We sell grounds-care machines to parks, schools and housing estates, and have them made under contract.
We need a commercial robotic lawn mower, guided by satellite, for grass that is kept long.

1. Volume: 6,000 a year.
2. Cut: at least 210 mm wide. The height is set remotely, from 60 mm or lower to 80 mm or higher.
3. Ground: it climbs a 40 % grass slope and mows at 0.35 m/s or more on the level. Hidden stones and roots must not jam or break the cutting unit.
4. Running time: 75 minutes of mowing on a charge, from an 18 V lithium-ion battery.
5. Existing station: it docks nose first. Two sprung contacts, 24 V DC, press inward 249 mm above the ground and open from 89 to 106 mm. Position corrections come by 868 MHz radio, and a buried wire marks the station.
6. Size and mass: at most 850 mm long, 700 mm wide and 400 mm high, and 17 kg. One person carries it by hand grips, with jerks to twice its weight.
7. Contact: it notices a touch from any side, and being lifted. Nose and tail withstand a push of 130 N.
8. Stopping: a stop control on top that withstands 200 N. The blades stand still within 2 s of a press, a lift or a loss of supply. IEC 60335-2-107 applies.
9. Weather: it lives outdoors in sun and rain, to IP44.
10. Service: the groundsman changes the blades on site with one hand tool and removes nothing else.
11. Cost: at most 700 euros ex works without the station, with tooling spread over three years.

## Design

**How many wheels must drive**

The slope sets the drive. At the full 17 kg the mower weighs 167 N. On 40 % the slope pulls with 62 N, and I add 15 N for rolling on grass. At a wheel radius of 123 mm that makes 9.5 N m, or 4.8 N m for each of two wheels. A bought 42 mm brushless planetary gearmotor gives 5 N m at 31 rpm, and 9 N m briefly. On a 246 mm wheel, 31 rpm is 0.40 m/s. So two driven wheels suffice if rolling takes under 19 N. Four would add two gearmotors and their drivers to a 700 euro machine.

The rear wheels drive, and steer by their difference in speed. Two casters trail in front. Torque is not grip, though: even with all the weight on the driven wheels, the grass must give a friction coefficient of 0.4, and the casters take a share. Hence 42 lugs on each tread, in two staggered rows.

Each gearmotor enters through the tub's side on a PA6-GF30 flange, whose bearing takes the wheel load and whose seals keep water out. Each caster hangs on a bent 8 mm steel rod, held from one side. With half the weight limit on one caster, 83 N acts 47 mm from the rod's upper outer bend: 3.9 N m over a 50 mm³ section, about 80 MPa in S235. The same force from the side, at the ground, makes 10 N m just under the swivel, or with the upright load about 210 MPa, at a collar's weld. Against a yield of 235 MPa that leaves too little for jolts and fatigue: the rod must become thicker before release.

**A shell that feels**

Touch from every side and lifting could each have their own switches, but these would sit all round the edge in the wet. I let the whole shell float instead. Motors, battery and all boards except the lamps' sit in a sealed PC-ABS tub with a lid, and the shell stands over it on four posts. A coil spring in each post lets it lean 8 mm; a plunger lets the shell rise 10 mm. Hall sensors read the plungers' magnets through the closed lid.

Each spring gives about 2.3 N/mm at the ball on top, so the four reach 74 N at 8 mm. A 130 N push exceeds that, and the shell then lands on the chassis housing. In front, a soft TPU bumper lies on a ribbed PP-GF30 frame with eight screws into the shell, so a low obstacle moves the shell at once.

The chassis hangs from these posts when someone carries the shell. It is about 11 kg, so a jerk to twice its weight is about 220 N, and I let two posts take it all, 110 N each. A rubber grommet alone could pull out, so a 25 mm washer lies over each 18 mm hole.

**Cutting over stones**

A rigid bar blade hits a stone with its full inertia. Three small blades that swing on a disc fold back instead. They sit on a 180 mm circle and cut 240 mm. A free-running aluminium plate under the disc slides over stubble and stones.

For the height I could raise the whole chassis on its wheels, but then both drives would have to move. I move only the cutting motor. It stands in a cup on a carriage with two upright 8 mm guides, and a rubber bellows closes the gap to the tub. A stone under the plate's front edge pushes 165 mm ahead of the guides, while the bushes are 44 mm apart. With a friction coefficient of 0.1 they hold back 2 × 0.1 × 165 / 44 = 0.75 of the push, so the carriage doesn't lock while the coefficient stays under 0.13. At 0.25, as for plain nylon, they would hold back more than all of it and lock. That pays for four PTFE-lined bushes.

An M8 screw lifts the carriage. Its 37 mm gearmotor gives 0.18 N m, which a 30:40 gear pair makes 0.24 N m; after friction I count on about 90 N against a carriage of little over 1 kg. The thread locks itself. The nut is sprung, so it yields when the carriage reaches its lower stop or is pushed up. The 40 mm of travel takes about 17 s.

**Stopping without a supply**

A mechanical brake would need its own release and would wear. I short the motor windings through relays that are closed at rest. The stop button is a seesaw that holds two magnets down over two Hall switches. Both switches and the controller must keep the chain closed. A press, a lost magnet, a broken core or a flat battery all mean stop.

**Energy, signals and leads**

At its rated 0.1 N m and 2,300 rpm the disc takes 24 W. The wheels on level ground take about 15 N × 0.4 m/s = 6 W. Ten 18650 cells give 18 V × 4 Ah = 72 Wh, which allows 58 W for 75 minutes. That leaves 28 W for losses and electronics.

The satellite antenna lies on its receiver board under the raised cover, with only plastic above it. A radio board takes the corrections, and coils at both ends sense the station's wire. Two bronze strips on the nose charge the battery; their live edges widen from 89 to 106 mm.

One bundle of leads runs along each side of the tub, tied to posts. The cutting motor's lead has a free loop for the carriage's travel. The shell's harness leaves through a sealed M12 connector, so the shell comes off with one plug.

**What 18,000 sets allow**

Three years' output carries injection moulds. A thermoformed shell would need cheaper tools, but its screw bosses and grommet seats would have to be bonded in. The shell is ASA for the sun. Bearing seats are moulded small and bored, since a press fit of 0.07 mm is finer than I trust to moulding. To save tools, one caster half serves four times, one charging strip fits both sides when turned over, and one sensor board serves five places. Thread-forming screws go straight into the plastic.

**Building and opening it**

The tub takes its swivel bearings, vent, main switch and M12 socket, then the height unit, both wheel drives, the boards and the battery. The lid comes complete with posts and stop button. It closes on a 5 mm foam cord, squeezed by 1.35 mm, with 14 screws. Casters, wheels and cutter follow, then the shell, its four washers and its plug, and last the top panel and cover, screwed from below.

For new blades, a 3 mm hexagon key and the screw heads, 10 mm across, pass through 11 mm holes in the skid plate. The battery is less easy: cover, panel, shell and lid must come off. I accept that, since a battery door would be one more joint to seal.

**Check against the brief**

- Volume: moulds and bought drives suit 6,000 a year.
- Cut: met, 240 mm wide (210 asked) and 51 to 91 mm high (60 to 80 asked); its remote setting is to be tested.
- Slope: torque not shown, as 4.8 of 5 N m at the mass limit rests on a guess for rolling; if long grass takes over 19 N, stronger gearmotors are needed. Grip: the driven wheels' share of the weight is to be worked out, then tested on wet grass. Clearance missed: where the slope begins sharply it meets the nose, by the sum below, so the casters must move forward.
- Speed: met, 0.40 m/s (0.35 asked).
- Stones: to be tested. The guides don't lock on paper, but a stone must also overcome the carriage's weight and the nut's spring, so the mower's nose may lift first; both forces must be worked out. At the highest cut the nose must lift, as the carriage already stands at its upper stop.
- Running time: not shown. Whether losses and electronics stay within 28 W must be worked out; then level ground, slopes and an aged battery are to be tested.
- Station: contact widths met, 89 to 106 mm. The strips lie 248.5 to 250 mm up for 249 mm; what error in height the contacts allow must be asked of the buyer. Radio and wire sensing to be tested.
- Size: met, 749 × 630 × 351 mm of 850 × 700 × 400 mm. Mass: met by estimate, 14.7 of 17 kg.
- Carrying: missed. The grips lie behind the centre of mass, so the nose hangs down and the blades turn towards the carrier's legs. Before release the grips must move forward to the centre of mass, whose place has to be worked out first; that reshapes the shell around the wheel arches, and the model doesn't have it yet. The jerk is to be tested.
- Touch and lift: provided for; their thresholds and the 130 N pushes to be tested.
- Stopping: I estimate 1.6 s; to be tested, as is 200 N on the button.
- IEC 60335-2-107: to be tested. Between rear wheels and bumper the shell's lower edges come down to about 45 mm above the ground, below the blades' lowest plane at 51 mm. With edges at 62 to 73 mm the blades would run below them at the lowest cut, and only the distance, about 180 mm at the sides, would keep feet away. That is too little. Much lower the edges can't go: midway between wheels and casters a 40 % crest rises 175 mm × tan 10.9° = 34 mm. The bumper's ends lead up from the shell's edges to 76 mm, but the rest of the bumper and the rear skirt can't follow: the nose reaches 210 mm ahead of casters and blades alike, where a 40 % slope has risen 84 mm, and its edge is only 76 mm up. Whether the distance keeps feet away there, a foot probe must show; long grass and the crest and foot of such a slope must be tried too, as the shell may take grass or ground for a touch.
- IP44: to be tested. Sun: the outer parts in PP, PC, TPU and TPE need UV-stabilised grades, which the model doesn't name yet.
- Blade change: met, with one key.
- Cost: not costed; parts, assembly and tooling must be priced against the 700 euros. Two driven wheels, shared moulds and thread-forming screws serve it.

design.py (build123d, millimetres) builds the pieces and their assembly, and ends with product, the parts list, where each made piece names the folder of its shop programs. Its other words: bodies: what moves as one, the first standing still; joins: how the copies of a body hold; joints: a tree, each at 0 in the pose drawn; stops: copies that meet at the end of a range; loops: pins that close a linkage; couples: gears, screws, belts and cables; rolls: how it runs on the floor; springs: their two ends; cables: drawn only; order: each copy with the way it comes from, and how far; show: about six seconds of the product at work; along: threaded on before the wire is fixed; slings: cloth or cord fast to two bodies; yearly: how many are made in a year; spec: the ratings, loads, sizes and flows of such a product; drives: what moves each axis. Part 1 of 4:

FILE: design.py
"""Commercial robotic lawn mower, satellite-guided, high cut.

Sizes are in the mower's own frame: X forward, Y left, Z up, the origin on the ground under the rear axle.
HEADING turns it into the product's frame. Body, chassis and frame pieces are modelled where they stand.
"""
import math
from functools import cache
from itertools import pairwise

from build123d import *
from build123d.topology.two_d import BRepBuilderAPI_MakeFace


HEADING = Rot(0, 0, -90)
SIDES = (1, -1)  # left, right
DRAFT = 1.0
FINE = 0.6  # the draft on ribs, bosses and holes
SHUT_OFF = 3.5  # the draft where steel shuts on steel
WALL = 2.6  # small mouldings
HULL = 3.4  # chassis and wheels
FAR = 700

# ---------------------------------------------------------------- body
# Control nets, one row a station: (blend along, points). The shell's rows run from the nose round the left side to the tail,
# and hold the lines low crease, skirt edge, ledge, shoulder, crest, seam and deck.
SHELL_NET = [
    (0, [(562, 0, 88), (559, 0, 134), (549, 0, 145), (535, 0, 180), (516, 0, 203), (470, 0, 230), (380, 0, 260)]),
    (14, [(560, 60, 88), (557, 59, 134), (546, 57, 145), (529, 56, 181), (512, 54, 203), (466, 50, 230), (378, 36, 260)]),
    (14, [(551, 110, 88), (548, 108, 151), (532, 104, 166), (516, 102, 186), (501, 100, 207), (458, 88, 235), (376, 62, 270)]),
    (0, [(536, 160, 88), (533, 158, 151), (516, 152, 166), (501, 150, 186), (487, 147, 199), (450, 130, 222), (372, 90, 263)]),
    (0, [(515, 209, 88), (511, 206, 151), (495, 199, 166), (479, 195, 186), (466, 191, 198), (432, 170, 216), (360, 112, 254)]),
    (0, [(482, 262, 88), (478, 258, 151), (461, 245, 166), (448, 237, 188), (438, 230, 204), (410, 202, 216), (344, 130, 256)]),
    (0, [(436, 297, 88), (433, 291, 151), (414, 264, 167), (404, 256, 191), (398, 246, 208), (378, 217, 222), (324, 140, 260)]),
    (0, [(366, 307, 88), (366, 299, 152), (360, 271, 172), (348, 259, 199), (344, 248, 217), (332, 222, 236), (295, 145, 268)]),
    (0, [(300, 315, 88), (300, 306, 154), (298, 278, 178), (292, 260, 206), (288, 248, 228), (282, 226, 249), (262, 150, 276)]),
    (18, [(240, 313, 88), (236, 304, 155), (238, 279, 181), (250, 260, 213), (254, 247, 230), (256, 222, 254), (240, 160, 280)]),
    (18, [(172, 298, 88), (160, 291, 155), (172, 275, 172), (180, 262, 233), (190, 241, 241), (203, 193, 279), (195, 165, 290)]),
    (0, [(118, 282, 88), (106, 276, 162), (122, 269, 205), (126, 255, 266), (152, 212, 270), (158, 184, 293), (155, 160, 298)]),
    (22, [(66, 277, 88), (52, 271, 246), (62, 260, 272), (70, 246, 305), (100, 192, 311), (112, 177, 297), (112, 156, 300)]),
    (0, [(5, 277, 88), (0, 271, 248), (3, 259, 280), (8, 243, 316), (24, 190, 331), (24, 175, 297), (24, 152, 292)]),
    (30, [(-80, 270, 88), (-78, 263, 252), (-75, 252, 282), (-72, 236, 314), (-64, 188, 332), (-62, 172, 294), (-58, 150, 291)]),
    (18, [(-138, 264, 88), (-131, 256, 254), (-122, 247, 276), (-107, 231, 302), (-104, 188, 321), (-100, 170, 294), (-88, 146, 291)]),
    (18, [(-171, 212, 88), (-164, 207, 254), (-157, 203, 276), (-142, 196, 300), (-130, 178, 307), (-120, 161, 302), (-102, 136, 292)]),
    (0, [(-185, 150, 88), (-178, 147, 250), (-174, 145, 266), (-166, 143, 282), (-153, 138, 291), (-138, 128, 296), (-112, 108, 292)]),
    (0, [(-191, 70, 88), (-184, 69, 250), (-180, 68, 264), (-172, 67, 278), (-160, 65, 290), (-143, 62, 294), (-118, 55, 294)]),
    (0, [(-192, 0, 88), (-185, 0, 250), (-181, 0, 264), (-173, 0, 278), (-161, 0, 290), (-144, 0, 294), (-119, 0, 294)]),
]
SHELL_BLENDS = (2, 5, 6, 10, 10, 8, 0)
# The top's rows run from the front to the tail: middle, crest, crease and foot of the antenna hump, crown, bevel, hem.
TOP_NET = [
    (0, [(542, 0, 195), (539, 35, 195), (533, 60, 195), (521, 92, 195), (487, 181, 195), (441, 246, 191), (432, 268, 174)]),
    (5, [(515, 0, 219), (512, 35, 219), (506, 58, 218), (496, 92, 217), (463, 172, 218), (418, 223, 220), (408, 264, 190)]),
    (0, [(448, 0, 252), (446, 35, 252), (443, 55, 251), (436, 88, 251), (410, 160, 248), (352, 228, 237), (352, 264, 198)]),
    (9, [(380, 0, 269), (378, 32, 269), (372, 54, 270), (356, 76, 275), (330, 152, 274), (272, 226, 253), (276, 260, 215)]),
    (7, [(340, 0, 306), (338, 34, 306), (328, 62, 306), (306, 90, 291), (278, 150, 287), (236, 201, 273), (242, 234, 244)]),
    (9, [(298, 0, 335), (293, 44, 333), (274, 75, 319), (262, 100, 299), (235, 148, 295), (200, 178, 289), (206, 210, 265)]),
    (0, [(190, 0, 350), (184, 70, 346), (176, 94, 332), (172, 116, 309), (162, 150, 304), (156, 168, 301), (158, 200, 283)]),
    (0, [(100, 0, 354), (100, 78, 349), (100, 101, 337), (100, 121, 313), (100, 150, 308), (100, 168, 303), (100, 196, 292)]),
    (0, [(-10, 0, 352), (-10, 82, 346), (-10, 106, 336), (-10, 126, 312), (-10, 152, 303), (-10, 168, 297), (-10, 196, 288)]),
    (12, [(-116, 0, 339), (-114, 80, 335), (-112, 104, 327), (-112, 126, 306), (-112, 150, 299), (-112, 168, 295), (-112, 196, 291)]),
    (0, [(-152, 0, 301), (-150, 78, 301), (-148, 102, 301), (-147, 124, 300), (-145, 148, 299), (-143, 168, 295), (-140, 196, 286)]),
    (0, [(-190, 0, 260), (-188, 78, 260), (-186, 102, 263), (-184, 124, 265), (-182, 148, 267), (-180, 168, 262), (-176, 196, 260)]),
]
TOP_BLENDS = (0, 4, 4, 5, 0, 5, 0)
# The nose's rows run from its root to its chin: middle, top edge, foot, hem.
NOSE_NET = [
    (0, [(376, 0, 266), (376, 58, 264), (376, 70, 252), (376, 82, 234)]),
    (0, [(410, 0, 266), (410, 52, 263), (410, 63, 249), (410, 80, 230)]),
    (0, [(465, 0, 264), (465, 42, 262), (465, 52, 229), (465, 78, 208)]),
    (13, [(524, 0, 257), (522, 33, 255), (511, 43, 203), (503, 72, 186)]),
    (0, [(536, 0, 215), (534, 33, 214), (526, 43, 184), (516, 68, 167)]),
    (0, [(547, 0, 172), (545, 34, 172), (537, 45, 163), (526, 62, 153)]),
    (0, [(549, 0, 138), (548, 36, 138), (543, 48, 138), (532, 58, 138)]),
]
NOSE_BLENDS = (0, 8, 10, 0)
# The rear skirt's rows run downward: middle, edge of the hand hollow, panel, corner, wing, hem.
SKIRT_NET = [
    (0, [(-183, 0, 252), (-182, 96, 252), (-179, 120, 252), (-169, 178, 252), (-146, 191, 252), (-95, 195, 252)]),
    (4, [(-185, 0, 233), (-184, 96, 233), (-182, 120, 233), (-170, 178, 233), (-146, 191, 233), (-95, 195, 233)]),
    (4, [(-178, 0, 223), (-178, 100, 223), (-183, 120, 223), (-170, 178, 223), (-146, 191, 223), (-95, 195, 223)]),
    (6, [(-181, 0, 186), (-181, 116, 186), (-186, 134, 186), (-169, 178, 196), (-146, 191, 196), (-95, 195, 196)]),
    (6, [(-191, 0, 170), (-190, 116, 170), (-189, 140, 170), (-179, 182, 172), (-148, 194, 172), (-95, 197, 172)]),
    (10, [(-191, 0, 118), (-190, 116, 118), (-189, 140, 118), (-178, 182, 116), (-148, 194, 112), (-95, 197, 112)]),
    (0, [(-168, 0, 62), (-167, 116, 62), (-165, 140, 62), (-157, 176, 62), (-136, 187, 62), (-95, 191, 62)]),
]
SKIRT_BLENDS = (0, 5, 5, 0, 0, 0)
# Outlines: (x, y or z, blend). The opening for panel and cover in plan, the seam between these two, and the shell's lower edge from the side.
OPENING = [(388, 0, 0), (388, 63, 12), (455, 91, 0), (504, 104, 8), (484, 160, 0), (453, 212, 0), (425, 239, 26), (355, 246, 0), (274, 240, 18), (200, 186, 22), (118, 176, 0), (20, 173, 0), (-98, 170, 10), (-116, 149, 10), (-162, 145, 12), (-169, 70, 0), (-170, 0, 0)]
COVER_EDGE = [(320, 0, 0), (317, 41, 12), (294, 61, 12), (152, 90, 16), (133, 114, 6), (114, 190, 0)]
ARCH = [(-230, 241, 0), (-152, 241, 6), (-120, 234, 6), (28, 222, 24), (79, 45, 12), (200, 45, 0), (366, 45, 8), (398, 76, 8), (440, 76, 0), (600, 76, 0)]  # at the sides it lies under the blades' lowest plane
SKIN_WALL, SKIRT_WALLS, DECK_WALL = 3.2, (5.0, 3.7), 3.0
PANEL_WALL = 3.3
BUMPER_WALL = 5.6
GAP = 0.7  # between the body's pieces
LOW_CREASE = 88  # under it the skirt tucks in
TUCK = 3  # on the outer face only, which leaves 2 of wall at the lower edge
# The bands along the wheel arch and behind the bumper's end, (x, z), are sunk where they are bevelled
EDGE_BANDS, BAND_DEPTH = [[(-128, 200), (-128, 243), (38, 233), (107, 22), (30, 22)], [(351, 22), (356, 92), (367, 149), (392, 149), (392, 22)]], 0.9
SKIN_FOOT, SKIN_CROWN = 30, 345
FRONT_DECK, POST_DECK, REAR_DECK = 191, 208, 262  # terraces of the deck under the panels
DECK = [(FAR, FRONT_DECK), (395, FRONT_DECK), (335, POST_DECK), (255, POST_DECK), (192, REAR_DECK), (-FAR, REAR_DECK)]
HOOD = [(200, (-148, 327, 130)), (297, (-118, 272, 94))]  # over the chassis: z, (rear, front, half width)
HOOD_DOME, HOOD_TOP = (92, 250, 70), 332
CONSOLE_WINDOW = (-68, 70, 52)
# The screws of panel and cover stand outside the chassis, so that a driver reaches them from below.
PANEL_SCREWS = [(434, 128, 223, FRONT_DECK), (405, 219, 203, FRONT_DECK), (302, 212, 235, POST_DECK), (160, 160, 280, REAR_DECK)]  # x, y, the top of its turret, deck
COVER_SCREWS, COVER_RESTS = [(106, 160, 284, REAR_DECK), (-157, 70, 274, REAR_DECK)], [(-88, 157, 278, REAR_DECK)]
TURRET_D = 15
BUMPER_SEAM, SEAM_RADIUS = [(65, 127), (103, 165)], 22  # (y, z): the notch under the nose
BUMPER_END = [(363, 40), (366, 92), (377, 151), (407, 165)]  # (x, z)
BUMPER_TABS = [(508, 122, 18), (478, 191, 27), (414, 242, 62)]  # x, y, bearing
TAB_TOP, TAB_THICK, TAB_WIDTH, TAB_HOLE = 161.5, 3.5, 14, 7.4
# The frame behind the bumper: the inner edge of its shelf, and the line where its ribs run out on its wall
FRAME_SHELF = [(506, 0), (500, 84), (472, 160), (430, 216), (380, 244)]
FRAME_RAKE = [(547, 0), (541, 90), (515, 176), (468, 252), (400, 288)]
FRAME_SCREWS = [(522, 50, 0), *BUMPER_TABS]
FRAME_WALL, FRAME_FOOT, FRAME_TOP, FRAME_END, FRAME_PLAY = 3, 80, 146, 382, 0.15
PAD_AT, PAD_BEARING = (520, 184), 24  # the pads' middle on the bumper
PAD_FIELD = [(-108, 100), (92, 100), (66, 136), (-70, 136)]  # (along, z)
PADS = [[(-90, 96), (-27, 96), (-27, 128), (-60, 128)], [(-22, 96), (23, 96), (23, 128), (-22, 128)], [(28, 96), (82, 96), (63, 128), (28, 128)]]
LENS_BAY = [(497, 103), (540, 112), (482, 222), (446, 204)]
LENS_AT, LENS_BEARING = (480, 160), 28
LENS_LENGTH, LENS_HEIGHT, LENS_DEPTH, LENS_WALL = 106, 7.5, 26, 1.5
POTTING, LAMP_WINDOW = 1.5, 12  # the resin under the light board; the hole in the deck for its plug
LENS_SCREWS = [(-19, 30), (-19, -30)]
FIN_SEAT, FIN_TOP, STRIP_THICK = 248.5, (263, 257), 1.5
FIN = [(445, 25), (517, 25), (517, 33), (504, 43), (445, 52)]
FIN_SCREWS, FIN_SCREW_SEAT = [(456, 34), (487, 32)], 244
FIN_LEAD, STANDOFF = (472, 32), (4.2, 6)  # the strip's terminal: a clinched M3 standoff (diameter, length) with a ring terminal
BADGE = [(446, 17), (518, 22), (528, 26), (560, 26)]  # its shallow channel in plan
BADGE_FOOT, BADGE_DEPTH = 178, 1.4
HANDLE = [(-76, 296), (22, 296), (8, 314), (-56, 316)]  # (x, z): the grip in each arch's inner wall
HANDLE_SILL = (176.5, 178.5)  # y at its rear and front end: the sill follows the wall, which keeps its thickness round the opening
WELL = [(62, 50), (-60, 58)]  # the stop button's well in plan
WELL_FOOT, WELL_BEVEL = 316, 336
PLAQUE = [(288, 0, 0), (284, 32, 12), (262, 44, 12), (232, 40, 12), (226, 0, 0)]
SKIRT_TOP, SKIRT_FOOT = 240, 72
SKIRT_WING = [(-108, 60), (-108, 160), (-136, 163), (-133, 186), (-118, 190), (-102, 232), (-100, 260)]  # (x, z)
SKIRT_SCREWS = [(-152, 40), (-149, 128), (-109, 146)]
SKIRT_SHELF = [(-168, 0), (-168, 28), (-145, 30), (-145, 50), (-168, 52), (-168, 114), (-96, 117), (-96, 210), (-220, 210), (-220, 0)]
SKIRT_RIBS, SKIRT_RIB_FACE = [(33, -145), (47, -145), (121, -96), (137, -96), (156, -96)], -168  # (y, how far forward)
POSTS = [(285, 168, 252), (30, 150, REAR_DECK)]  # front and rear: x, y, the top of the grommet's seat
POST_TURRET_D, POST_TURRET_DRAFT = 40, 14  # the deck rises over the front posts
GROMMET_HOLE = 18
# Thread-forming screws by size: pilot hole, clearance hole, boss.
PILOT = {4.2: 3.3, 3.5: 2.7, 2.9: 2.2, 2.2: 1.75}
CLEAR = {4.2: 4.6, 3.5: 3.9, 2.9: 3.2, 2.2: 2.4}
BOSS = {4.2: 8.4, 3.5: 7.0, 2.9: 6.0, 2.2: 5.0}
# O-rings round the screws that pass into the sealed room, with the depth of their seats and the seats' diameters by bore
SCREW_CORD, SCREW_CORD_SEAT, SCREW_RING_SEATS = 1.5, 1.15, {3: 6.8, 4: 8.2}

# ---------------------------------------------------------------- shell posts, all
POST_LENGTH = 70  # from the chassis to the ball's centre
POST_COIL_D, POST_WIRE, POST_PITCH, POST_TURNS, POST_COIL_FOOT = 23.5, 3.5, 5.5, 6, 5  # the coil's mean diameter; the height of its first wire
POST_PLUG, POST_PLUG_D, POST_GRIP = 10, 22.4, 0.04  # each end is wound onto a plug with a moulded helix, whose root is so much tight
POST_BASE, POST_BASE_THICK, POST_BASE_SCREWS, POST_BORE = (52, 30), 3, [(21, 0), (-21, 0)], 17
POST_PIVOT = POST_COIL_FOOT + POST_PITCH * POST_TURNS / 2
POST_SEAT, POST_COLLAR = 2 * POST_PIVOT - POST_BASE_THICK, 58  # the undersides of the sleeve's collar and of the plunger's
PEDESTAL, PEDESTAL_WEB = (56, 44), 5  # a web joins each screw boss under it to its wall
POST_STEM_D, POST_STEM, POST_WASHER = 7, 6.5, (4.3, 25, 1.25)  # over the ball: the washer, wider than the deck's hole, carries the chassis when the body is lifted
PLUNGER_D, BALL_D, PLUNGER_FOOT, POST_NECK_D = 8, 11, 3, 9  # the neck tapers from the collar into the ball
FLOAT, LIFT = 8, 10
POST_KEYS, POST_KEY_LENGTH = (2, 10.4), 15  # two keys hold the plunger while its screw is driven or undone: their width, and the size over both
MAGNET_D, MAGNET_THICK, MAGNET_SEAT = 5, 3, 5.1
RUNNING = 0.3  # the play of a moulded plain bearing
SENSOR_SCREWS = [(0, 13), (0, -13)]

# ---------------------------------------------------------------- chassis, all
RIM = [(438, 112), (372, 126), (352, 172), (326, 196), (240, 196), (214, 142), (78, 146), (52, 182), (-100, 182), (-143, 128)]  # the seal's line
RIM_RADIUS, RIM_Z, RIM_FOOT, RIM_HALF = 16, 162, 153.5, 5
CORD_D, GROOVE_FLOOR, TONGUE_TIP, TONGUE_HALF = 5, 156, 159.65, 1.9
RIM_SCREWS = [(449, 60), (404, 130.5), (283, 207), (196, 153.5), (92, 156.5), (-88, 193), (-154, 96)]
TUB_DRAFT = 2
FRONT_FLOOR, REAR_FLOOR = 122, 75
UNDER_TUB = [(FAR, FRONT_FLOOR - HULL), (97, FRONT_FLOOR - HULL), (82, REAR_FLOOR - HULL), (-122, REAR_FLOOR - HULL), (-160, 112), (-160, 0), (FAR, 0)]
OUTRIGGER = [(334, 190), (411, 190), (418, 112), (350, 112)]
NOSE_SOCKET_AT, NOSE_SOCKET_HOLE = (82, 137), 16.2  # (y, z) in the front wall; for an M12 socket with an M16 x 1.5 neck
VENT_AT, VENT_HOLE, SWITCH_AT, SWITCH_HOLE = (-92, 128), 12, (-96, -70), 20
SNAP_WALL = 2.5  # the floor is thinned to it where vent and switch snap in
TIE_POSTS = [(-62, 70, REAR_FLOOR), (58, 84, REAR_FLOOR), (150, 104, FRONT_FLOOR), (312, 100, FRONT_FLOOR), (-62, -70, REAR_FLOOR), (58, -84, REAR_FLOOR), (160, -100, FRONT_FLOOR)]
TIE_TOP, TIE_EYE, LUG_FOOT = 146, 18, 147
HARNESS_TIE_AT, HARNESS_D = (458, 102), 5  # a tie on each side holds the body's harness under the deck
SHOULDER_Z, HOUSING_TOP = 176, 285
HOUSING = [(170, (-137.5, 334, 122)), (205, (-135, 312, 116)), (HOUSING_TOP, (-108, 262, 84))]  # z, (rear, front, half width)
DOME, DOME_TOP = (104, 238, 58), 320
CONSOLE, CONSOLE_TOP = (-56, 58, 40), 300

# ---------------------------------------------------------------- stop button
# A seesaw: at rest its tail holds two magnets down on the floor of a trough, over the Hall switches; pressed, it lifts them away.
PIVOT_X, PIVOT_Z, PIVOT_D, PIVOT_HALF = 2, 311, 5, 26
BUTTON, BUTTON_TOP = (-46, -8, 30), 324
BUTTON_WALL, TONGUE = 2, 2.4
BUTTON_TRAVEL = 11.5  # degrees
BUTTON_SPRING_AT, BUTTON_SPRING_D, BUTTON_WIRE = (-21, 0), 9, 0.7
BUTTON_MAGNETS, CUP_WALL, MAGNET_FLOOR = [(23, 5.5), (23, -5.5)], 1.5, 1
TROUGH, TROUGH_FLOOR, TROUGH_WALL = (18, 29.5), 296.9, 2.3  # it runs across the console, and drains at both ends
HATCH, HATCH_TOP, HATCH_SCREWS = (-6, 32, 33), 321, [(11, 15), (11, -15)]
KEYPAD, KEY, KEYS = (35, 55, 30), (10, 13), (-18, 0, 18)
KEYPAD_SLOT = (43, 49, 8)  # its plug passes through, and the keypad seals it

# ---------------------------------------------------------------- boards, all
BOARD_THICK = 1.6
MAIN_BOARD = (200, 92)  # length, height
MAIN_BOARD_AT, MAIN_SHOULDER = (-126, 0, 100), (10, 56)  # the middle of its foot; the shoulders' width and height
RADIO_BOARD, RADIO_BOARD_AT = (110, 50), (225, 80, 127)
LOOP_BOARD, LOOP_BOARD_AT = (110, 30), (418, 0, 127)
MAIN_BOARD_RIBS = (-54, 0, 54)  # behind its plugs
CLIP_REACH = 8  # from a board's end to the clip's screw
PANEL_BOARD, PANEL_BOARD_AT = (92, 60), (0, 0, 291.4)
PANEL_BOARD_SCREWS = [(-40, 24), (40, 24)]
SATELLITE_BOARD, SATELLITE_BOARD_AT = (110, 90), (171, 0, 298)
SATELLITE_BOARD_SCREWS = [(-49, 39), (49, 39)]
ANTENNA, ANTENNA_AT = (36, 12), (28, 0)
AERIAL, AERIAL_AT = (60, 20, 0.3), (284, 138)  # the cellular one, on the tub's left wall: (x, z)
SENSOR_BOARD, SENSOR_DROP = (20, 33), 5.6
HOME_SENSOR_AT = (130, -30)
LIGHT_BOARD, LENS_BOSS_HOLE = (20, 84), 6.4
# Plugs with their headers, by kind: series, ways, length, width, mated height.
# On each board, plugs with different jobs differ in series or ways.
PLUGS = {
    "battery": ("JST VH", 4, 15.8, 8.5, 16.5), "switch": ("JST VH", 2, 7.9, 8.5, 16.5), "cutter": ("JST VH", 8, 31.6, 8.5, 16.5),
    "motor": ("JST XH", 8, 22.4, 5.8, 9.8), "nose": ("JST XH", 4, 12.4, 5.8, 9.8), "power": ("JST XH", 2, 7.4, 5.8, 9.8),
    "ribbon": ("JST PH", 12, 25.9, 4.5, 8), "wide": ("JST PH", 6, 13.9, 4.5, 8), "serial": ("JST PH", 5, 11.9, 4.5, 8), "signal": ("JST PH", 4, 9.9, 4.5, 8),
    "small": ("JST SH", 4, 6, 4.3, 3), "lamp": ("sealed JST JWPF", 2, 8, 7, 20), "coax": ("U.FL", 2, 3, 3, 2.5),
}
VH_PITCH, VH_HOLE = 3.96, 1.7  # JST VH
# Sockets by board: name, kind, place on the board.
SOCKETS = {
    "main": {"battery": ("battery", 0, 82), "switch": ("switch", 22, 66), "nose": ("nose", -11, 70), "right": ("motor", -72, 82), "cutter": ("cutter", -36, 82), "left": ("motor", 72, 82),
             "height": ("power", -25, 62), "home": ("signal", -25, 70), "panel": ("ribbon", 26, 82), "loop": ("serial", 49, 82), "radio": ("wide", 49, 70)},
    "radio": {"main": ("wide", 30, 44), "aerial": ("coax", -44, 16)},
    "loop": {"main": ("serial", -28, 23)},
    "panel": {"main": ("ribbon", -24, 0), "satellite": ("serial", 38.5, 7), "keypad": ("wide", 38, -7), "post 1": ("signal", 6, -23), "post 2": ("signal", -14, -23), "post 3": ("signal", 6, 23), "post 4": ("signal", -14, 23)},
    "satellite": {"panel": ("serial", -44, 0), "antenna": ("coax", -3, 8.5)},
    "sensor": {"lead": ("small", 6.5, 0)},
    "light": {"lead": ("lamp", -17, 0)},
}

# ---------------------------------------------------------------- battery
BATTERY, BATTERY_FOOT = (-72, 66, 28, 44), 96  # rear, front, half width, height
BRACKET_SCREWS, BRACKET_FOOT = [(-50, 44), (44, 44)], 120
FOAM, FOAM_THICK, FOAM_SQUEEZED, FOAM_AT = (40, 20), 3, 2, [(-42, 0), (36, 0)]

# ---------------------------------------------------------------- drive wheels
AXLE_Z, WHEEL_Y, WHEEL_WIDTH = 123, 207, 35  # WHEEL_Y: the inner face
TREAD_R, DRUM_R, DISC_R = 117.5, 112, 99
LUGS, SPOKES = 21, 6
WEDGE = [(81, 12), (97, 26), (112, 35)]
WEDGE_BEARING = 212  # from forward, on the right wheel
DISC_FACE, POCKET_FLOOR, NUT_WELL_D, WHEEL_BOSS = 35, 17, 46, 19
HOOK_WIDTH, HOOK_CATCH = 12, 31.8  # the hub cap's two hooks
CAP_D, CAP_TOP_D, CAP_TOP, CAP_LOBE = 68, 50, 42, 45
CAP_MEDALLION, CAP_DIMPLE, CAP_SUNK = 42, [(38, 2.5), (30, 6)], 0.5
PAD_Y, FLANGE_THICK, FLANGE = 188, 3.5, (31, 29)  # the motor flange's seat on the tub; half sizes
FLANGE_SCREWS = [(25, 23), (-25, 23)]
GEARBOX_D, GEARBOX_LENGTH, WHEEL_MOTOR_LENGTH, GEARBOX_PCD = 42, 48, 66, 35
WHEEL_RATIO, OUTPUT_D, OUTPUT_LENGTH = 150, 12, 33
SPIGOT_D, GLAND_D, RING_CORD = 46.2, 50.2, 2.5  # O-ring 46 x 2.5
HUB_SQUEEZE = 0.3  # the nut squeezes wheel and disc by so much before its washer meets the hub's shoulder
HUB_FLANGE_D, HUB_FLANGE, HUB_NOSE_D, HUB_NOSE, HUB_END, HUB_BORE = 44, 4, 16, WHEEL_BOSS + WALL - HUB_SQUEEZE, 39.5, 15
HUB_THREAD, HUB_PITCH, HUB_RELIEF = 12, 1.75, (9.4, 3.15)  # M12; the relief's diameter and width
HUB_PIN_D, HUB_PIN_LENGTH, HUB_PIN_AT = 4, 16, 7
DRIVE_PEG_D, DRIVE_CIRCLE = 6, 34  # a peg under each spoke of the wheel stands in a hole of the hub's flange

# ---------------------------------------------------------------- casters
SWIVEL, TRAIL = (385, 165), 35
CASTER_D, CASTER_WIDTH, CASTER_SIDE_D, CASTER_GROOVES = 104, 40, 93, 20
CASTER_BOSS_D = 34
TYRE_BORE, TYRE_WIDTH, TYRE_STRETCH = 90, 34, 2  # it is stretched over the rim
ROD_D, ROD_BEND, ROD_ARM_Z, ROD_OFFSET, ROD_TOP = 8, 10, 112.5, 32, 166
SWIVEL_FOOT, CASTER_HUB, SPACER = 126, 17, (12, 1.5)
ROD_COLLAR_D, ROD_COLLAR = 12, 3
PRESS = 0.07  # a bearing's seat in plastic is bored so much tight

# ---------------------------------------------------------------- cutter, all; its own sizes count from the blades' plane
DISC_AT = (230, 0)
CUT_LOW, CUT_HIGH, CUT_HEIGHT = 51, 91, 76
CUT_WIDTH, BLADE_CIRCLE, BLADES = 240, 180, 3
BLADE, BLADE_EYE, BLADE_BEVEL = (35, 18, 0.6), 5.7, 20
CUTTING_DISC_D, SKID_D, SKID_THICK, SKID_TOP, SKID_BORE, SKID_ACCESS = 212, 202, 2, -6.5, 26.4, 11
SKID_BEARING, SKID_WASHER = (10, 26, 8), (5.3, 15, 1)  # a 6000, which stands on the blades' plane; ISO 7093
SCREW_CIRCLE, SKID_CIRCLE = 34, 40  # disc to hub; cap to skid hub
SPINDLE_D, SPINDLE_END, SET_SCREW_Z, HUB_HOLE, LEAD_IN = 10, 17, 25.5, 5.5, 0.4
DISC_HUB = [(5, 0.2, 8), (6.8, 8, 11), (8, 11, 15), (24, 15, 21), (11, 21, 29.5)]  # radius, from, to
CUP_FLOOR, MOTOR_FACE, CUP_TOP, CUP_D, ARM_Z, SLIDER_TOP = 38, 41, 132, 69, 120, 173
CUT_MOTOR_D, CUT_MOTOR_LENGTH, CUT_MOTOR_PCD = 56, 76, 40
SEAL_D, SEAL_WIDTH, MOTOR_SPIGOT, MOTOR_DOWEL = 22, 7, 2, 3  # the motor's spigot stands in the seal's own bore, and a dowel clocks it
COLLAR_BORE, COLLAR_D, COLLAR_TOP, COLLAR_LIP = 98, 116, 153, 3
BELLOWS_WALL, BELLOWS_FLANGE, BELLOWS_SQUEEZED = 1.2, 1.6, 1.3
BEAD_D, BEAD_WIDTH, BEAD_HIGH = 106, 4.6, 4.7  # the bellows' bead lies inside the collar's lip, and the tower squeezes it by 0.7
GUARD_D, GUARD_FOOT = 252, 108  # the ring under the tub, round the blades
BASE_FOOT, BASE_TOP = 157, 160
TOWER_SCREW, TOWER_RING, TOWER_RING_SCREWS = (108, 62), 67, 6  # one on each side behind; the others evenly round the bead
GUIDE_AT, GUIDE_D, COLUMN_AT, COLUMN_TOP = (166, 46), 8, (166, 62), 274
GUIDE_PLAY, GUIDE_FLOAT = 0.5, 0.7  # endwise; and sideways for the right rod, which stands in slots and finds the carriage's pitch
BUSH_D, BUSH_LENGTH, BUSH_BORE = 10, 8, GUIDE_D + 0.06
BUSH_SEAT = BUSH_D - PRESS  # the bushes stay tight when the polyamide swells
LEAD_SCREW_AT, LEAD_D, LEAD_PITCH, LEAD_FOOT, LEAD_TOP, JOURNAL_D, GEAR_SEAT_D = (143, 0), 8, 1.25, 139, 247, 7, 6
HEIGHT_MOTOR_AT, HEIGHT_MOTOR_TURN = (122, 28), 60
MODULE, PINION_TEETH, GEAR_TEETH, GEAR_WIDTH, GEAR_FOOT = 1, 30, 40, 7, 143
NUT_FLATS, NUT_HEX, NUT_D, NUT_LENGTH, NUT_THREAD, NUT_BORE = 17, 10, 12, 34, 16, 8.5
NUT_SPRING, NUT_SPRING_D, NUT_WIRE = 17, 16, 1.5
NUT_GROOVE = (11.5, 1.1, NUT_HEX + WALL + NUT_SPRING + 1)  # for a DIN 471 circlip: diameter, width, place
LEAD_COLLAR = (11, 3)

# ---------------------------------------------------------------- the M12 socket in the nose and the ring terminals, from their data sheets
NOSE_SOCKET_SPOTS = [(1.945, 1.945), (-1.945, 1.945), (-1.945, -1.945), (1.945, -1.945)]  # contacts' places, x and y
NOSE_SOCKET_PIND = 1  # pin diameter of the plug
NOSE_SOCKET_KEYS = [90]
NOSE_SOCKET_RIBS = []
NOSE_SOCKET_KEYW = 0.9
NOSE_SOCKET_MATE = 12  # inner thread, which takes the screw of a cable plug with pins, pitch 1 mm
NOSE_SOCKET_CORE = 8.4  # insert diameter
NOSE_SOCKET_DEEP = 9  # depth of the room for the plug
NOSE_SOCKET_THREAD = 16  # thread in the panel
NOSE_SOCKET_FACE = 10  # front end above the seat
NOSE_SOCKET_TAIL = 9  # housing behind the seat
NOSE_SOCKET_CUP = 4  # length of the solder ends
NOSE_SOCKET_L = 23  # length overall
NOSE_SOCKET_FLANGE = 20  # flange diameter
NOSE_SOCKET_FZ = -3  # where the flange begins
NOSE_SOCKET_FT = 3  # flange thickness
NOSE_SOCKET_NUT = 19  # nut across flats
NOSE_SOCKET_NZ = 2  # where the nut begins
NOSE_SOCKET_NUTT = 3  # nut thickness
RING_TERMINAL_HOLE = 3.2  # hole in the ring
RING_TERMINAL_B = 5.7  # ring's outer diameter
RING_TERMINAL_T = 0.75  # ring thickness
RING_TERMINAL_F = 5  # from the stud's axis to the sleeve
RING_TERMINAL_H = 10  # sleeve length
RING_TERMINAL_BARREL = 3.3  # barrel's outer diameter; its bore is BARREL - 2 T
RING_TERMINAL_BARRELL = 4.8  # barrel length
RING_TERMINAL_SLEEVE = 4.3  # sleeve diameter before crimping


# ================================================================ sketching aids
def slope(angle=DRAFT):
    return math.tan(math.radians(angle))


def both(points):
    """The points on the left, then their mirror images."""
    return [(p[0], s * p[1], *p[2:]) for s in SIDES for p in points]


def around(half):
    """A closed outline from its left half."""
    return [*half, *((p[0], -p[1], *p[2:]) for p in reversed(half) if p[1])]


def grown(points, by):
    """A polygon with every side moved outward."""
    corners = [Vector(p[0], p[1]) for p in points]
    turn = math.copysign(1, sum(a.cross(b).Z for a, b in zip(corners, corners[1:] + corners[:1])))
    out = []
    for k, p in enumerate(corners):
        a, b = (p - corners[k - 1]).normalized(), (corners[(k + 1) % len(corners)] - p).normalized()
        n = Vector(a.Y + b.Y, -a.X - b.X) * (turn * by / (1 + a.dot(b)))
        out.append((p.X + n.X, p.Y + n.Y))
    return out


def contour(points, z=0.0, grow=0.0, radius=0.0):
    """A polygon at height z with rounded corners, offset by grow."""
    corners = [Vector(x, y, z) for x, y in grown(points, grow)]
    if not radius:
        return Wire.make_polygon(corners)
    turn = math.copysign(1, sum(a.cross(b).Z for a, b in zip(corners, corners[1:] + corners[:1])))
    arcs = []
    for k, p in enumerate(corners):
        a, b = (p - corners[k - 1]).normalized(), (corners[(k + 1) % len(corners)] - p).normalized()
        r = max(radius + grow * turn * math.copysign(1, a.cross(b).Z), 0.3)
        half = math.acos(a.dot(b)) / 2
        arcs.append((p - a * r * math.tan(half), p + (b - a).normalized() * r * (1 / math.cos(half) - 1), p + b * r * math.tan(half)))
    return Wire([e for k, arc in enumerate(arcs) for e in (Edge.make_line(arcs[k - 1][2], arc[0]), Edge.make_three_point_arc(*arc))])


def pad(points, z0, z1, grow=0.0, radius=0.0, draft=DRAFT):
    """An outline extruded from z0 to z1, which narrows on the way by the draft."""
    first = contour(points, z0, grow, radius)
    if not draft:
        return Solid.extrude(Face(first), (0, 0, z1 - z0))
    return Solid.make_loft([first, contour(points, z1, grow - abs(z1 - z0) * slope(draft), radius)], ruled=True)


def oblong(x0, x1, y0, y1):
    return [(x0, y0), (x1, y0), (x1, y1), (x0, y1)]


def centred(sizes):
    return oblong(sizes[0], sizes[1], -sizes[2], sizes[2])


def across(points, y0=-FAR, y1=FAR):
    """A side profile (x, z), extruded across the mower."""
    return Solid.extrude(Face(Wire.make_polygon([(x, y0, z) for x, z in points])), (0, y1 - y0, 0))


def peg(at, d, z0, z1, draft=0.0):
    """A round peg or hole, d across at z0, which narrows toward z1 by the draft."""
    plane = Plane((at[0], at[1], z0), x_dir=(1, 0, 0), z_dir=(0, 0, z1 - z0))
    high = abs(z1 - z0)
    return Solid.make_cone(d / 2, d / 2 - high * slope(draft), high, plane) if draft else Solid.make_cylinder(d / 2, high, plane)


def pilot(at, size, mouth, end):
    """The cored hole for a thread-forming screw."""
    return peg(at, PILOT[size] + 0.1, mouth, end, FINE)


def boss(at, size, face, root, depth=None):
    """A screw boss with its pilot hole, from its face back to its root."""
    way = math.copysign(1, root - face)
    return peg(at, BOSS[size], face, root, -FINE).cut(pilot(at, size, face - way, face + way * depth if depth else root + way))


def ring_seat(at, size, face, way):
    """The seat of the O-ring round a screw, sunk into a face."""
    return peg(at, SCREW_RING_SEATS[size], face, face + way * SCREW_CORD_SEAT)


def rib(a, b, tip, root, thick=1.3):
    """A straight rib from a to b, thick at its tip, with draft."""
    n = Vector(b[1] - a[1], a[0] - b[0]).normalized() * (thick / 2)
    return pad([(p[0] + s * n.X, p[1] + s * n.Y) for p, s in ((a, 1), (b, 1), (b, -1), (a, -1))], tip, root, draft=-FINE)


def turned(profile, at=(0, 0)):
    """A half section (radius, z), revolved about an upright axis."""
    return Pos(at[0], at[1]) * Solid.revolve(Face(Wire.make_polygon([(r, 0, z) for r, z in profile])), 360, Axis.Z)


def polar(radius, count, start=0.0, at=(0, 0)):
    return [(at[0] + radius * math.cos(a), at[1] + radius * math.sin(a)) for a in (math.radians(start + 360 * k / count) for k in range(count))]


def pair(shape):
    """A feature on the left and its mirror image."""
    return [shape, shape.mirror(Plane.XZ)]


# ================================================================ sculpted surfaces
def blended(points, blends):
    """A control polygon with two more points beside each crease, which hold its rounding to the blend."""
    out = []
    for k, (p, blend) in enumerate(zip(points, blends)):
        if blend and 0 < k < len(points) - 1:
            before, after = (p + (q - p) * min(blend / (q - p).length, 0.33) for q in (points[k - 1], points[k + 1]))
            out += [before, p, after]
        else:
            out.append(p)
    return out


def flipped(p):
    return Vector(p.X, -p.Y, p.Z)


def extended(points, ring):
    """One more point at each end: straight on, or across the middle plane on half of a ring."""
    return [flipped(points[1]), *points, flipped(points[-2])] if ring else [points[0] * 2 - points[1], *points, points[-1] * 2 - points[-2]]


def poles(points, ring=False):
    """The poles of the uniform cubic spline that a control polygon stands for."""
    p = extended(points, ring)
    return [(p[0] + p[1] * 4 + p[2]) / 6, (p[1] * 2 + p[2]) / 3, *p[2:-2], (p[-2] * 2 + p[-3]) / 3, (p[-1] + p[-2] * 4 + p[-3]) / 6]


def spline(points, ring=False):
    last = len(points) - 1
    return Edge.make_bspline(poles(points, ring), [0, 0, 0, *range(last + 1), last, last, last], 3)


def columns(grid):
    return [list(c) for c in zip(*grid)]


def inward(grid, walls, ring=False):
    """The control grid moved along its normals, by one wall for each column."""
    along, over = [extended(c, ring) for c in columns(grid)], [extended(r, False) for r in grid]
    way = lambda p, k: (p[k + 2] - p[k + 1]).normalized() + (p[k + 1] - p[k]).normalized()
    return [[p - way(along[j], i).cross(way(over[i], j)).normalized() * walls[j] for j, p in enumerate(row)] for i, row in enumerate(grid)]


def refined(rows, row_blends, line_blends):
    grid = [blended([Vector(p) for p in row], line_blends) for row in rows]
    return columns([blended(c, row_blends) for c in columns(grid)])


def surface(grid, ring=False):
    """The bicubic spline of a control grid, as faces of a few spans each."""
    net = columns([poles(c, ring) for c in columns([poles(r) for r in grid])])
    patch = Face.make_surface_from_array_of_points([[(i, j, 0) for j in range(4)] for i in range(4)], min_deg=3, max_deg=3).geom_adaptor()
    patch.IncreaseDegree(3, 3)
    for insert, spans in ((patch.InsertUKnot, len(net) - 3), (patch.InsertVKnot, len(net[0]) - 3)):
        for k in range(1, spans):
            insert(k / spans, 1, 0.0)
    for i, row in enumerate(net):
        for j, p in enumerate(row):
            patch.SetPole(i + 1, j + 1, p.to_pnt())
    faces = []
    for along in stretches(len(net) - 3):
        for over in stretches(len(net[0]) - 3):
            piece = patch.Copy()
            piece.Segment(*along, *over)
            faces.append(Face(BRepBuilderAPI_MakeFace(piece, 1e-7).Face()))
    return faces


def stretches(spans, most=8):
    count = math.ceil(spans / most)
    return list(pairwise(round(spans * k / count) / spans for k in range(count + 1)))


def free_edges(faces):
    edges = [(e, e.position_at(0.5)) for f in faces for e in f.edges()]
    return [e for e, p in edges if sum((p - q).length < 1e-3 for _, q in edges) == 1]


def sheltered(net, blends, wall, way):
    """All that lies behind a symmetric sculpted panel, or behind its inner face."""
    rows = [[(x, -y, z) for x, y, z in row[:0:-1]] + row for _, row in net]
    grid = refined(rows, [b for b, _ in net], blends[:0:-1] + blends)
    middle = len(grid[0]) // 2
    side = -math.copysign(1, (grid[1][middle] - grid[0][middle]).cross(Vector(0, 1, 0)).dot(Vector(way)))
    faces = surface(inward(grid, [wall * side] * len(grid[0])))
    return Solid(Shell(faces + [Face.extrude(e, way) for e in free_edges(faces)] + [f.translate(way) for f in faces])).fix()


@cache
def skin(wall=0.0, skirt=None, tucked=True):
    """The solid inside the shell's outer face, or inside its wall. skirt: other walls at the low crease and at the skirt's edge; unless tucked, it runs on down with draft."""
    rows = [[(row[0][0], row[0][1], SKIN_FOOT), *row] for _, row in SHELL_NET]
    grid = refined(rows, [b for b, _ in SHELL_NET], (0, *SHELL_BLENDS))
    low, edge = skirt or (wall, wall)
    walls = [low + TUCK if tucked else low - 0.8, *[low] * 3, *[edge] * 3, *[wall] * (len(grid[0]) - 7)]
    for row, moved in zip(grid, inward(grid, walls, True)):
        foot, deck = moved[0], moved[-1]
        row[:] = [Vector(foot.X, foot.Y, SKIN_FOOT - wall), *moved[1:], Vector(130 + (deck.X - 130) * 0.6, deck.Y * 0.6, SKIN_CROWN - wall)]
    faces = [f for left in surface(grid, True) for f in pair(left)]
    caps = [Face(rim) for rim in Wire.combine(free_edges(faces), 1e-4)]
    return Solid(Shell(faces + caps)).fix()


@cache
def top_skin(wall=0.0):
    return sheltered(TOP_NET, TOP_BLENDS, wall, (0, 0, -220))


@cache
def nose_skin(wall=0.0):
    return sheltered(NOSE_NET, NOSE_BLENDS, wall, (0, 0, -150))


@cache
def skirt_skin(wall=0.0):
    return sheltered(SKIRT_NET, SKIRT_BLENDS, wall, (130, 0, 0))


def seam(table, z, grow, ring=True):
    """The left half of a blended outline in plan, at height z and moved outward by grow."""
    points = blended([Vector(x, y, z) for x, y, _ in table], [b for *_, b in table])
    p = extended(points, ring)
    if not ring:
        p[0] = flipped(points[1])
    ways = [((p[k + 2] - p[k + 1]).normalized() + (p[k + 1] - p[k]).normalized()).normalized() for k in range(len(points))]
    return [q + Vector(w.Y, -w.X) * grow for q, w in zip(points, ways)]


def opening(grow=0.0, table=OPENING):
    """The drafted plan of the opening that panel and cover fill."""
    wires = [Wire(pair(spline(seam(table, z, grow + (z - 240) * slope()), True))) for z in (150, 380)]
    return Solid.make_loft(wires, ruled=True)


def cover_plan(grow):
    """All that lies behind the seam between panel and cover."""
    wires = []
    for z in (140, 390):
        half = seam(COVER_EDGE, z, grow - math.copysign(slope(0.6), grow) * (z - 330), False)
        curve = spline([flipped(p) for p in half[:0:-1]] + half)
        ends = [curve.position_at(1), Vector(half[-1].X, 300, z), Vector(-300, 300, z), Vector(-300, -300, z), Vector(half[-1].X, -300, z), curve.position_at(0)]
        wires.append(Wire([curve, *(Edge.make_line(a, b) for a, b in zip(ends, ends[1:]))]))
    return Solid.make_loft(wires, ruled=True)


# ================================================================ the floating body
def over_deck(drop=0.0):
    return across(grown([*DECK, (-FAR, FAR), (FAR, FAR)], drop))

def under_edge():
    """All that lies under the body's lower edge, the wheel arches with it."""
    curve = spline(blended([Vector(x, -FAR, z) for x, z, _ in ARCH], [b for *_, b in ARCH]))
    ends = [curve.position_at(1), Vector(ARCH[-1][0], -FAR, 0), Vector(ARCH[0][0], -FAR, 0), curve.position_at(0)]
    return Solid.extrude(Face(Wire([curve, *(Edge.make_line(a, b) for a, b in zip(ends, ends[1:]))])), (0, 2 * FAR, 0))


def bumper_zone(grow=0.0):
    (inner, low), (outer, high) = BUMPER_SEAM
    front = [(-400, 10), (400, 10), (400, high), (outer, high), (inner, low), (-inner, low), (-outer, high), (-400, high)]
    (x0, z0), (x1, z1) = BUMPER_END[-2:]
    side = grown([(BUMPER_END[0][0], 0), *BUMPER_END[1:-1], (2 * x1 - x0, 2 * z1 - z0), (FAR, 2 * z1 - z0), (FAR, 0)], grow)
    return (Plane.YZ.location * pad(front, 300, 650, grow, SEAM_RADIUS, 0)) & across(side)


def lens_place(side):
    return Pos(LENS_AT[0], side * LENS_AT[1], FRONT_DECK) * Rot(0, 0, side * LENS_BEARING)


def lens_screws():
    return [tuple((lens_place(s) * Pos(x, y)).position)[:2] for s in SIDES for x, y in LENS_SCREWS]


def hood(wall):
    """The deck's rise over the chassis and its antenna dome; with a wall, the room under it."""
    (low, foot), (high, top) = HOOD
    rise = Solid.make_loft([contour(centred(s), z, -wall * lean, 44) for z, s, lean in ((low, foot, 1.1), (high - wall, top, 0.68))], ruled=True)
    return rise.fuse(pad(centred(HOOD_DOME), high - 6, HOOD_TOP - wall, -wall, 28, 6))


def recesses(grow):
    """The bed of panel and cover with the lights' bays, and the seats of the charging fins."""
    a, b, c, d = grown(LENS_BAY, grow)
    bay = Solid.make_loft([contour([a, b, c, d], FRONT_DECK - grow), contour([(a[0] - 1, a[1] - 1), (b[0], b[1] - 1), (c[0] - 22, c[1] + 32), (d[0] - 24, d[1] + 30)], FRONT_DECK + 14)], ruled=True)
    seat = pad(oblong(FIN[0][0] - 0.4, FIN[1][0] + 0.4, FIN[0][1] - 0.4, 70), FIN_SEAT - grow, 280, grow, draft=-DRAFT)
    return [(opening(grow) & over_deck(grow)) - hood(grow), *pair(bay), *pair(seat)]


def turrets(wall):
    """Under the screws of panel and cover, and over the front posts; with a wall, the room in them."""
    small = [peg(p, TURRET_D - 2 * wall, p[2] - wall, p[3] - wall - 1, -2) for p in both(PANEL_SCREWS + COVER_SCREWS + COVER_RESTS)]
    return small + [peg(p, POST_TURRET_D - 1.6 * wall, p[2] - wall, POST_DECK - wall - 1, -POST_TURRET_DRAFT) for p in both(POSTS[:1])]


def badge(plan, wall):
    """The channel on the nose; with a wall, the inner face that follows it."""
    return pad(plan, BADGE_FOOT - wall, 280, wall - 1, draft=-DRAFT) - Pos(-BADGE_DEPTH, 0, -BADGE_DEPTH) * nose_skin(wall)


@cache
def shell_outside():
    """The shell as its cavity and its side slides form it."""
    bands = [Plane.XZ.location * pad(band, -245, -320, -1, 8, -2) - skin(BAND_DEPTH) for band in EDGE_BANDS]
    (rear, sill), (front, _) = HANDLE[:2]
    with BuildPart() as form:
        add(skin())
        add([s for band in bands for s in pair(band)], mode=Mode.SUBTRACT)
        add(nose_skin() & pad(oblong(300, FAR, -200, 200), 120, 300, draft=0))
        add(recesses(0), mode=Mode.SUBTRACT)
        add(turrets(0))
        add(badge(around(BADGE), 0), mode=Mode.SUBTRACT)
        add(pair(pad([(rear, 160), (front, 160), (front, HANDLE_SILL[1]), (rear, HANDLE_SILL[0])], sill, 340, draft=-SHUT_OFF)), mode=Mode.SUBTRACT)
    return form.part


def bearing_places(points):
    """Each point (x, y, bearing) on both sides, with its +x along the bearing."""
    return [Pos(x, y) * Rot(0, 0, math.copysign(turn, y)) for x, y, turn in both(points)]


def skirt_shelf(x):
    """The heights of the underside and the top of the rear skirt's shelf, which has draft along the mower."""
    draft = (SKIRT_SCREWS[0][0] - x) * slope(FINE)
    return SKIRT_TOP - HULL - draft, SKIRT_TOP + draft


@cache
def shell_hollows():
    """What its core takes away: the room with the bosses in it, the arches, the bumper's place, windows and holes."""
    skirt_bosses = [boss(p, 4.2, skirt_shelf(p[0])[1], REAR_DECK) for p in both(SKIRT_SCREWS)]
    frame_bosses = [boss(p, 4.2, TAB_TOP, 215) for p in both(FRAME_SCREWS)]
    gussets = [Pos(*p) * Rot(0, 0, turn) * rib((3, 0), (8, 0), SKIRT_TOP + 4, REAR_DECK, 1.5) for p in both(SKIRT_SCREWS) for turn in (0, 90, 180, 270)]
    gussets += [p * rib((3, 0), (24, 0), BUMPER_SEAM[1][1] + 2, 215, 1.5) for p in bearing_places(FRAME_SCREWS)]
    with BuildPart() as room:
        add(skin(SKIN_WALL, SKIRT_WALLS, False))
        add(nose_skin(SKIN_WALL) & pad(oblong(300, FAR, -200, 200), 120, 300, draft=0))
        add(recesses(DECK_WALL), mode=Mode.SUBTRACT)
        add(turrets(DECK_WALL))
        add(badge(centred((BADGE[0][0], *BADGE[-1])), SKIN_WALL), mode=Mode.SUBTRACT)
        add(skirt_bosses + frame_bosses + gussets, mode=Mode.SUBTRACT)
        add([peg(p, BOSS[2.9], FRONT_DECK - 9.5, FRONT_DECK, -DRAFT) for p in lens_screws()], mode=Mode.SUBTRACT)
        add([peg(p, BOSS[2.9] + 1, FIN_SCREW_SEAT, FIN_SEAT - 1, -DRAFT) for p in both(FIN_SCREWS)], mode=Mode.SUBTRACT)
    holes = [peg(p, CLEAR[4.2], p[2] - DECK_WALL - 1, p[2] + 1) for p in both(PANEL_SCREWS + COVER_SCREWS)]
    holes += [peg(p, GROMMET_HOLE, p[2] - DECK_WALL - 1, p[2] + 1) for p in both(POSTS)]
    holes += [pilot(p, 2.9, FRONT_DECK + 1, FRONT_DECK - 10.5) for p in lens_screws()]
    holes += [peg(p, PILOT[4.2], FRONT_DECK - DECK_WALL - 1, FRONT_DECK + 1) for p in both([HARNESS_TIE_AT])]
    holes += [lens_place(s) * Pos(*SOCKETS["light"]["lead"][1:]) * pad(flat((LAMP_WINDOW, LAMP_WINDOW)), -DECK_WALL - 1, 1, radius=2) for s in SIDES]
    holes += [peg(p, d, FIN_SCREW_SEAT - 1, FIN_SEAT + 1) for points, d in ((FIN_SCREWS, CLEAR[2.9]), ([FIN_LEAD], STANDOFF[0] + 0.8)) for p in both(points)]
    grips = pair(across([(x, z + 0.5 if z == HANDLE[0][1] else z - 1.5) for x, z in HANDLE], 175, 192))
    return [room.part, under_edge().cut(*skirt_bosses), bumper_zone(GAP).cut(*frame_bosses), pad(centred(CONSOLE_WINDOW), HOOD[1][0] - 6, HOOD[1][0] + 2, radius=16), *grips, *holes]


def make_shell():
    with BuildPart() as shell:
        add(shell_outside())
        for hollow in shell_hollows()[:4]:
            add(hollow, mode=Mode.SUBTRACT)
        add(shell_hollows()[4:], mode=Mode.SUBTRACT)
    return shell.part


def top_room(screws):
    """The room under panel or cover, with the bosses that stand on the deck."""
    return top_skin(PANEL_WALL).cut(*(boss(p, 4.2, p[2], 330) for p in both(screws)))


@cache
def panel_plan():
    return opening(-GAP) - cover_plan(GAP / 2)


def make_top_panel():
    with BuildPart() as panel:
        add(top_skin())
        add(panel_plan(), mode=Mode.INTERSECT)
        add(top_room(PANEL_SCREWS), mode=Mode.SUBTRACT)
    return panel.part


def well(grow, foot):
    """The stop button's well, with its bevelled mouth."""
    levels = ((foot, grow - 4), (WELL_BEVEL - grow / 2, grow - 2), (WELL_BEVEL + 26 - grow / 2, grow + 22))
    return Solid.make_loft([contour(around(WELL), z, g, 14) for z, g in levels], ruled=True)


@cache
def cover_outside():
    plaque = opening(0, PLAQUE) - Pos(0, 0, -0.7) * top_skin()
    return top_skin().cut(well(0, WELL_FOOT - 5), plaque)


@cache
def cover_plan_cut():
    return opening(-GAP) & cover_plan(-GAP / 2)


@cache
def cover_room():
    return top_room(COVER_SCREWS + COVER_RESTS) - well(PANEL_WALL, WELL_FOOT)


def make_antenna_cover():
    with BuildPart() as cover:
        add(cover_outside())
        add(cover_plan_cut(), mode=Mode.INTERSECT)
        add(cover_room(), mode=Mode.SUBTRACT)
    return cover.part


@cache
def bumper_outside():
    """The bumper as its cavity forms it: the sunken field with three pads on each side, and the tops of its tabs."""
    face = Plane.YZ.rotated((0, 0, PAD_BEARING))
    place = Pos(*PAD_AT) * face.location
    field = (place * pad(PAD_FIELD, -24, 14, radius=6, draft=-6)).cut(*(place * pad(p, -26, 16, radius=7, draft=0) for p in PADS))
    with BuildPart() as form:
        add(skin())
        add(bumper_zone(), mode=Mode.INTERSECT)
        add(pair(field - skin(1.0, (0.1, 3.4), False)), mode=Mode.SUBTRACT)
        add([p * pad(oblong(-12, 7, -TAB_WIDTH, TAB_WIDTH), TAB_TOP, 180, draft=-3) for p in bearing_places(BUMPER_TABS)], mode=Mode.SUBTRACT)
    return form.part


def behind_bumper(more):
    """All that lies so far behind the bumper's inner face."""
    wall = BUMPER_WALL + more
    return skin(wall, (wall, wall + 1.2), False)


@cache
def bumper_hollows():
    tabs = [p * pad(oblong(-7, 45, -TAB_WIDTH / 2, TAB_WIDTH / 2), TAB_TOP - TAB_THICK, 170, radius=4, draft=-2) for p in bearing_places(BUMPER_TABS)]
    return [behind_bumper(0).cut(*tabs), under_edge(), *(peg(p, TAB_HOLE, TAB_TOP - 5, TAB_TOP + 1) for p in both(BUMPER_TABS))]


def make_bumper():
    with BuildPart() as bumper:
        add(bumper_outside())
        add(bumper_hollows()[0], mode=Mode.SUBTRACT)
        add(bumper_hollows()[1:], mode=Mode.SUBTRACT)
    return bumper.part


def frame_towers(wall):
    """The bumper's tabs lie on them; with a wall, the room for the screws' heads."""
    return [peg(p, TAB_WIDTH - 1.7 * wall, TAB_TOP - TAB_THICK - wall, FRAME_TOP - wall - 1, -2) for p in both(FRAME_SCREWS)]


@cache
def frame_outside():
    """The bumper's frame as its cavity forms it. Its spigots pass through the bumper's tabs, and bear on the shell's bosses."""
    with BuildPart() as form:
        add(behind_bumper(FRAME_PLAY))
        add(pad(oblong(FRAME_END, FAR, -400, 400), FRAME_FOOT, FRAME_TOP, draft=3), mode=Mode.INTERSECT)
        add(frame_towers(0) + [peg(p, TAB_HOLE - 0.1, TAB_TOP - TAB_THICK - 1, TAB_TOP, DRAFT) for p in both(FRAME_SCREWS)])
    return form.part


@cache
def frame_hollows():
    """The room between its zigzag ribs, which brace the wall against the shelf, and the opening round the chassis."""
    under = FRAME_TOP - FRAME_WALL
    middle = lambda line: [((a[0] + b[0]) / 2, (a[1] + b[1]) / 2) for a, b in pairwise(line)]
    ribs = [rib(a, (a[0] + 1.4 * (b[0] - a[0]), a[1] + 1.4 * (b[1] - a[1])), FRAME_FOOT + 2, under + 1, 1.3) for k, a in enumerate(middle(FRAME_SHELF)) for b in FRAME_RAKE[k:k + 2]]
    closed = lambda line: around([*line, (300, line[-1][1])])
    rake = Solid.make_loft([contour(closed(line), z, g) for line, z, g in ((FRAME_RAKE, FRAME_FOOT - 1, 0), (FRAME_SHELF, under - 4, 0), (FRAME_SHELF, FRAME_TOP + 1, -0.4))], ruled=True)
    with BuildPart() as room:
        add(behind_bumper(FRAME_PLAY + FRAME_WALL))
        add(pad(oblong(300, FAR, -400, 400), FRAME_FOOT - 1, under, draft=0), mode=Mode.INTERSECT)
        add([r for left in ribs for r in pair(left)], mode=Mode.SUBTRACT)
    return [room.part, rake, *frame_towers(FRAME_WALL), *(peg(p, CLEAR[4.2], FRAME_TOP, TAB_TOP + 1, FINE / 2) for p in both(FRAME_SCREWS))]


def make_bumper_frame():
    with BuildPart() as frame:
        add(frame_outside())
        for hollow in frame_hollows()[:2]:
            add(hollow, mode=Mode.SUBTRACT)
        add(frame_hollows()[2:], mode=Mode.SUBTRACT)
    return frame.part


@cache
def skirt_stock():
    """The rear skirt before its outer face is cut: its side profile, less its room, with the shelf that is screwed under the deck and the ribs that brace it."""
    (x0, _), (x1, _), rear = SKIRT_WING[0], SKIRT_WING[-1], SKIRT_SHELF[-1][0]
    profile = [(rear, SKIRT_FOOT - 1), (x0, SKIRT_FOOT + 1), *SKIRT_WING[1:-1], (x1, skirt_shelf(x1)[1]), (rear, skirt_shelf(rear)[1])]
    shelf = pad(around(SKIRT_SHELF[1:-1]), 200, 260, draft=0) & across([(rear, skirt_shelf(rear)[0]), (0, skirt_shelf(0)[0]), (0, 260), (rear, 260)])
    blade = lambda y, front: pad([(front, y - 0.6), (front, y + 0.6), (rear, y + 0.6 + (front - rear) * slope(FINE)), (rear, y - 0.6 - (front - rear) * slope(FINE))], SKIRT_FOOT, 260, draft=0)
    ribs = [blade(y, front) & across([(front, 260), (front, SKIRT_TOP - 11), (SKIRT_RIB_FACE, 190), (SKIRT_RIB_FACE, 104), (rear, SKIRT_FOOT + 4), (rear, 260)]) for y, front in SKIRT_RIBS]
    return across(profile) - skirt_skin(SKIN_WALL).cut(shelf).cut(*(r for left in ribs for r in pair(left)))


def make_rear_skirt():
    with BuildPart() as skirt:
        add(skirt_skin())
        add(skirt_stock(), mode=Mode.INTERSECT)
        add([peg(p, CLEAR[4.2], SKIRT_TOP - 5, SKIRT_TOP + 1) for p in both(SKIRT_SCREWS)], mode=Mode.SUBTRACT)
    return skirt.part


def lens_plan():
    half = LENS_LENGTH / 2
    return [(-LENS_DEPTH, -half), (-3.2, -half), (-0.3, -half / 3), (-0.3, half / 3), (-3.2, half), (-LENS_DEPTH, half)]


def lens_room(top):
    return pad(lens_plan(), 0, top, -LENS_WALL, 3, 3)


def lens_bosses():
    return [peg(p, BOSS[2.9], 0, LENS_HEIGHT - 1, -DRAFT) for p in LENS_SCREWS]


def make_light_lens():
    """The board lies on two ribs in it, and resin shuts it in."""
    with BuildPart() as lens:
        add(pad(lens_plan(), 0, LENS_HEIGHT, radius=3, draft=3))
        add(lens_room(LENS_HEIGHT - LENS_WALL), mode=Mode.SUBTRACT)
        add(lens_bosses() + [rib((1 - LENS_DEPTH, y), (-8, y), POTTING + BOARD_THICK, LENS_HEIGHT - 1, 1) for y in (LIGHT_BOARD[1] / 2 - 2, 2 - LIGHT_BOARD[1] / 2)])
        add([peg(p, CLEAR[2.9], 0, LENS_HEIGHT, -FINE) for p in LENS_SCREWS], mode=Mode.SUBTRACT)
    return lens.part


def make_potting():
    """Poured with the lens on its back, over the board and round the plug's header"""
    kind, *spot = SOCKETS["light"]["lead"]
    with BuildPart() as resin:
        add(lens_room(POTTING))
        add([*lens_bosses(), Pos(*spot) * pad(flat(PLUGS[kind][2:4]), 0, POTTING, draft=0)], mode=Mode.SUBTRACT)
    return resin.part
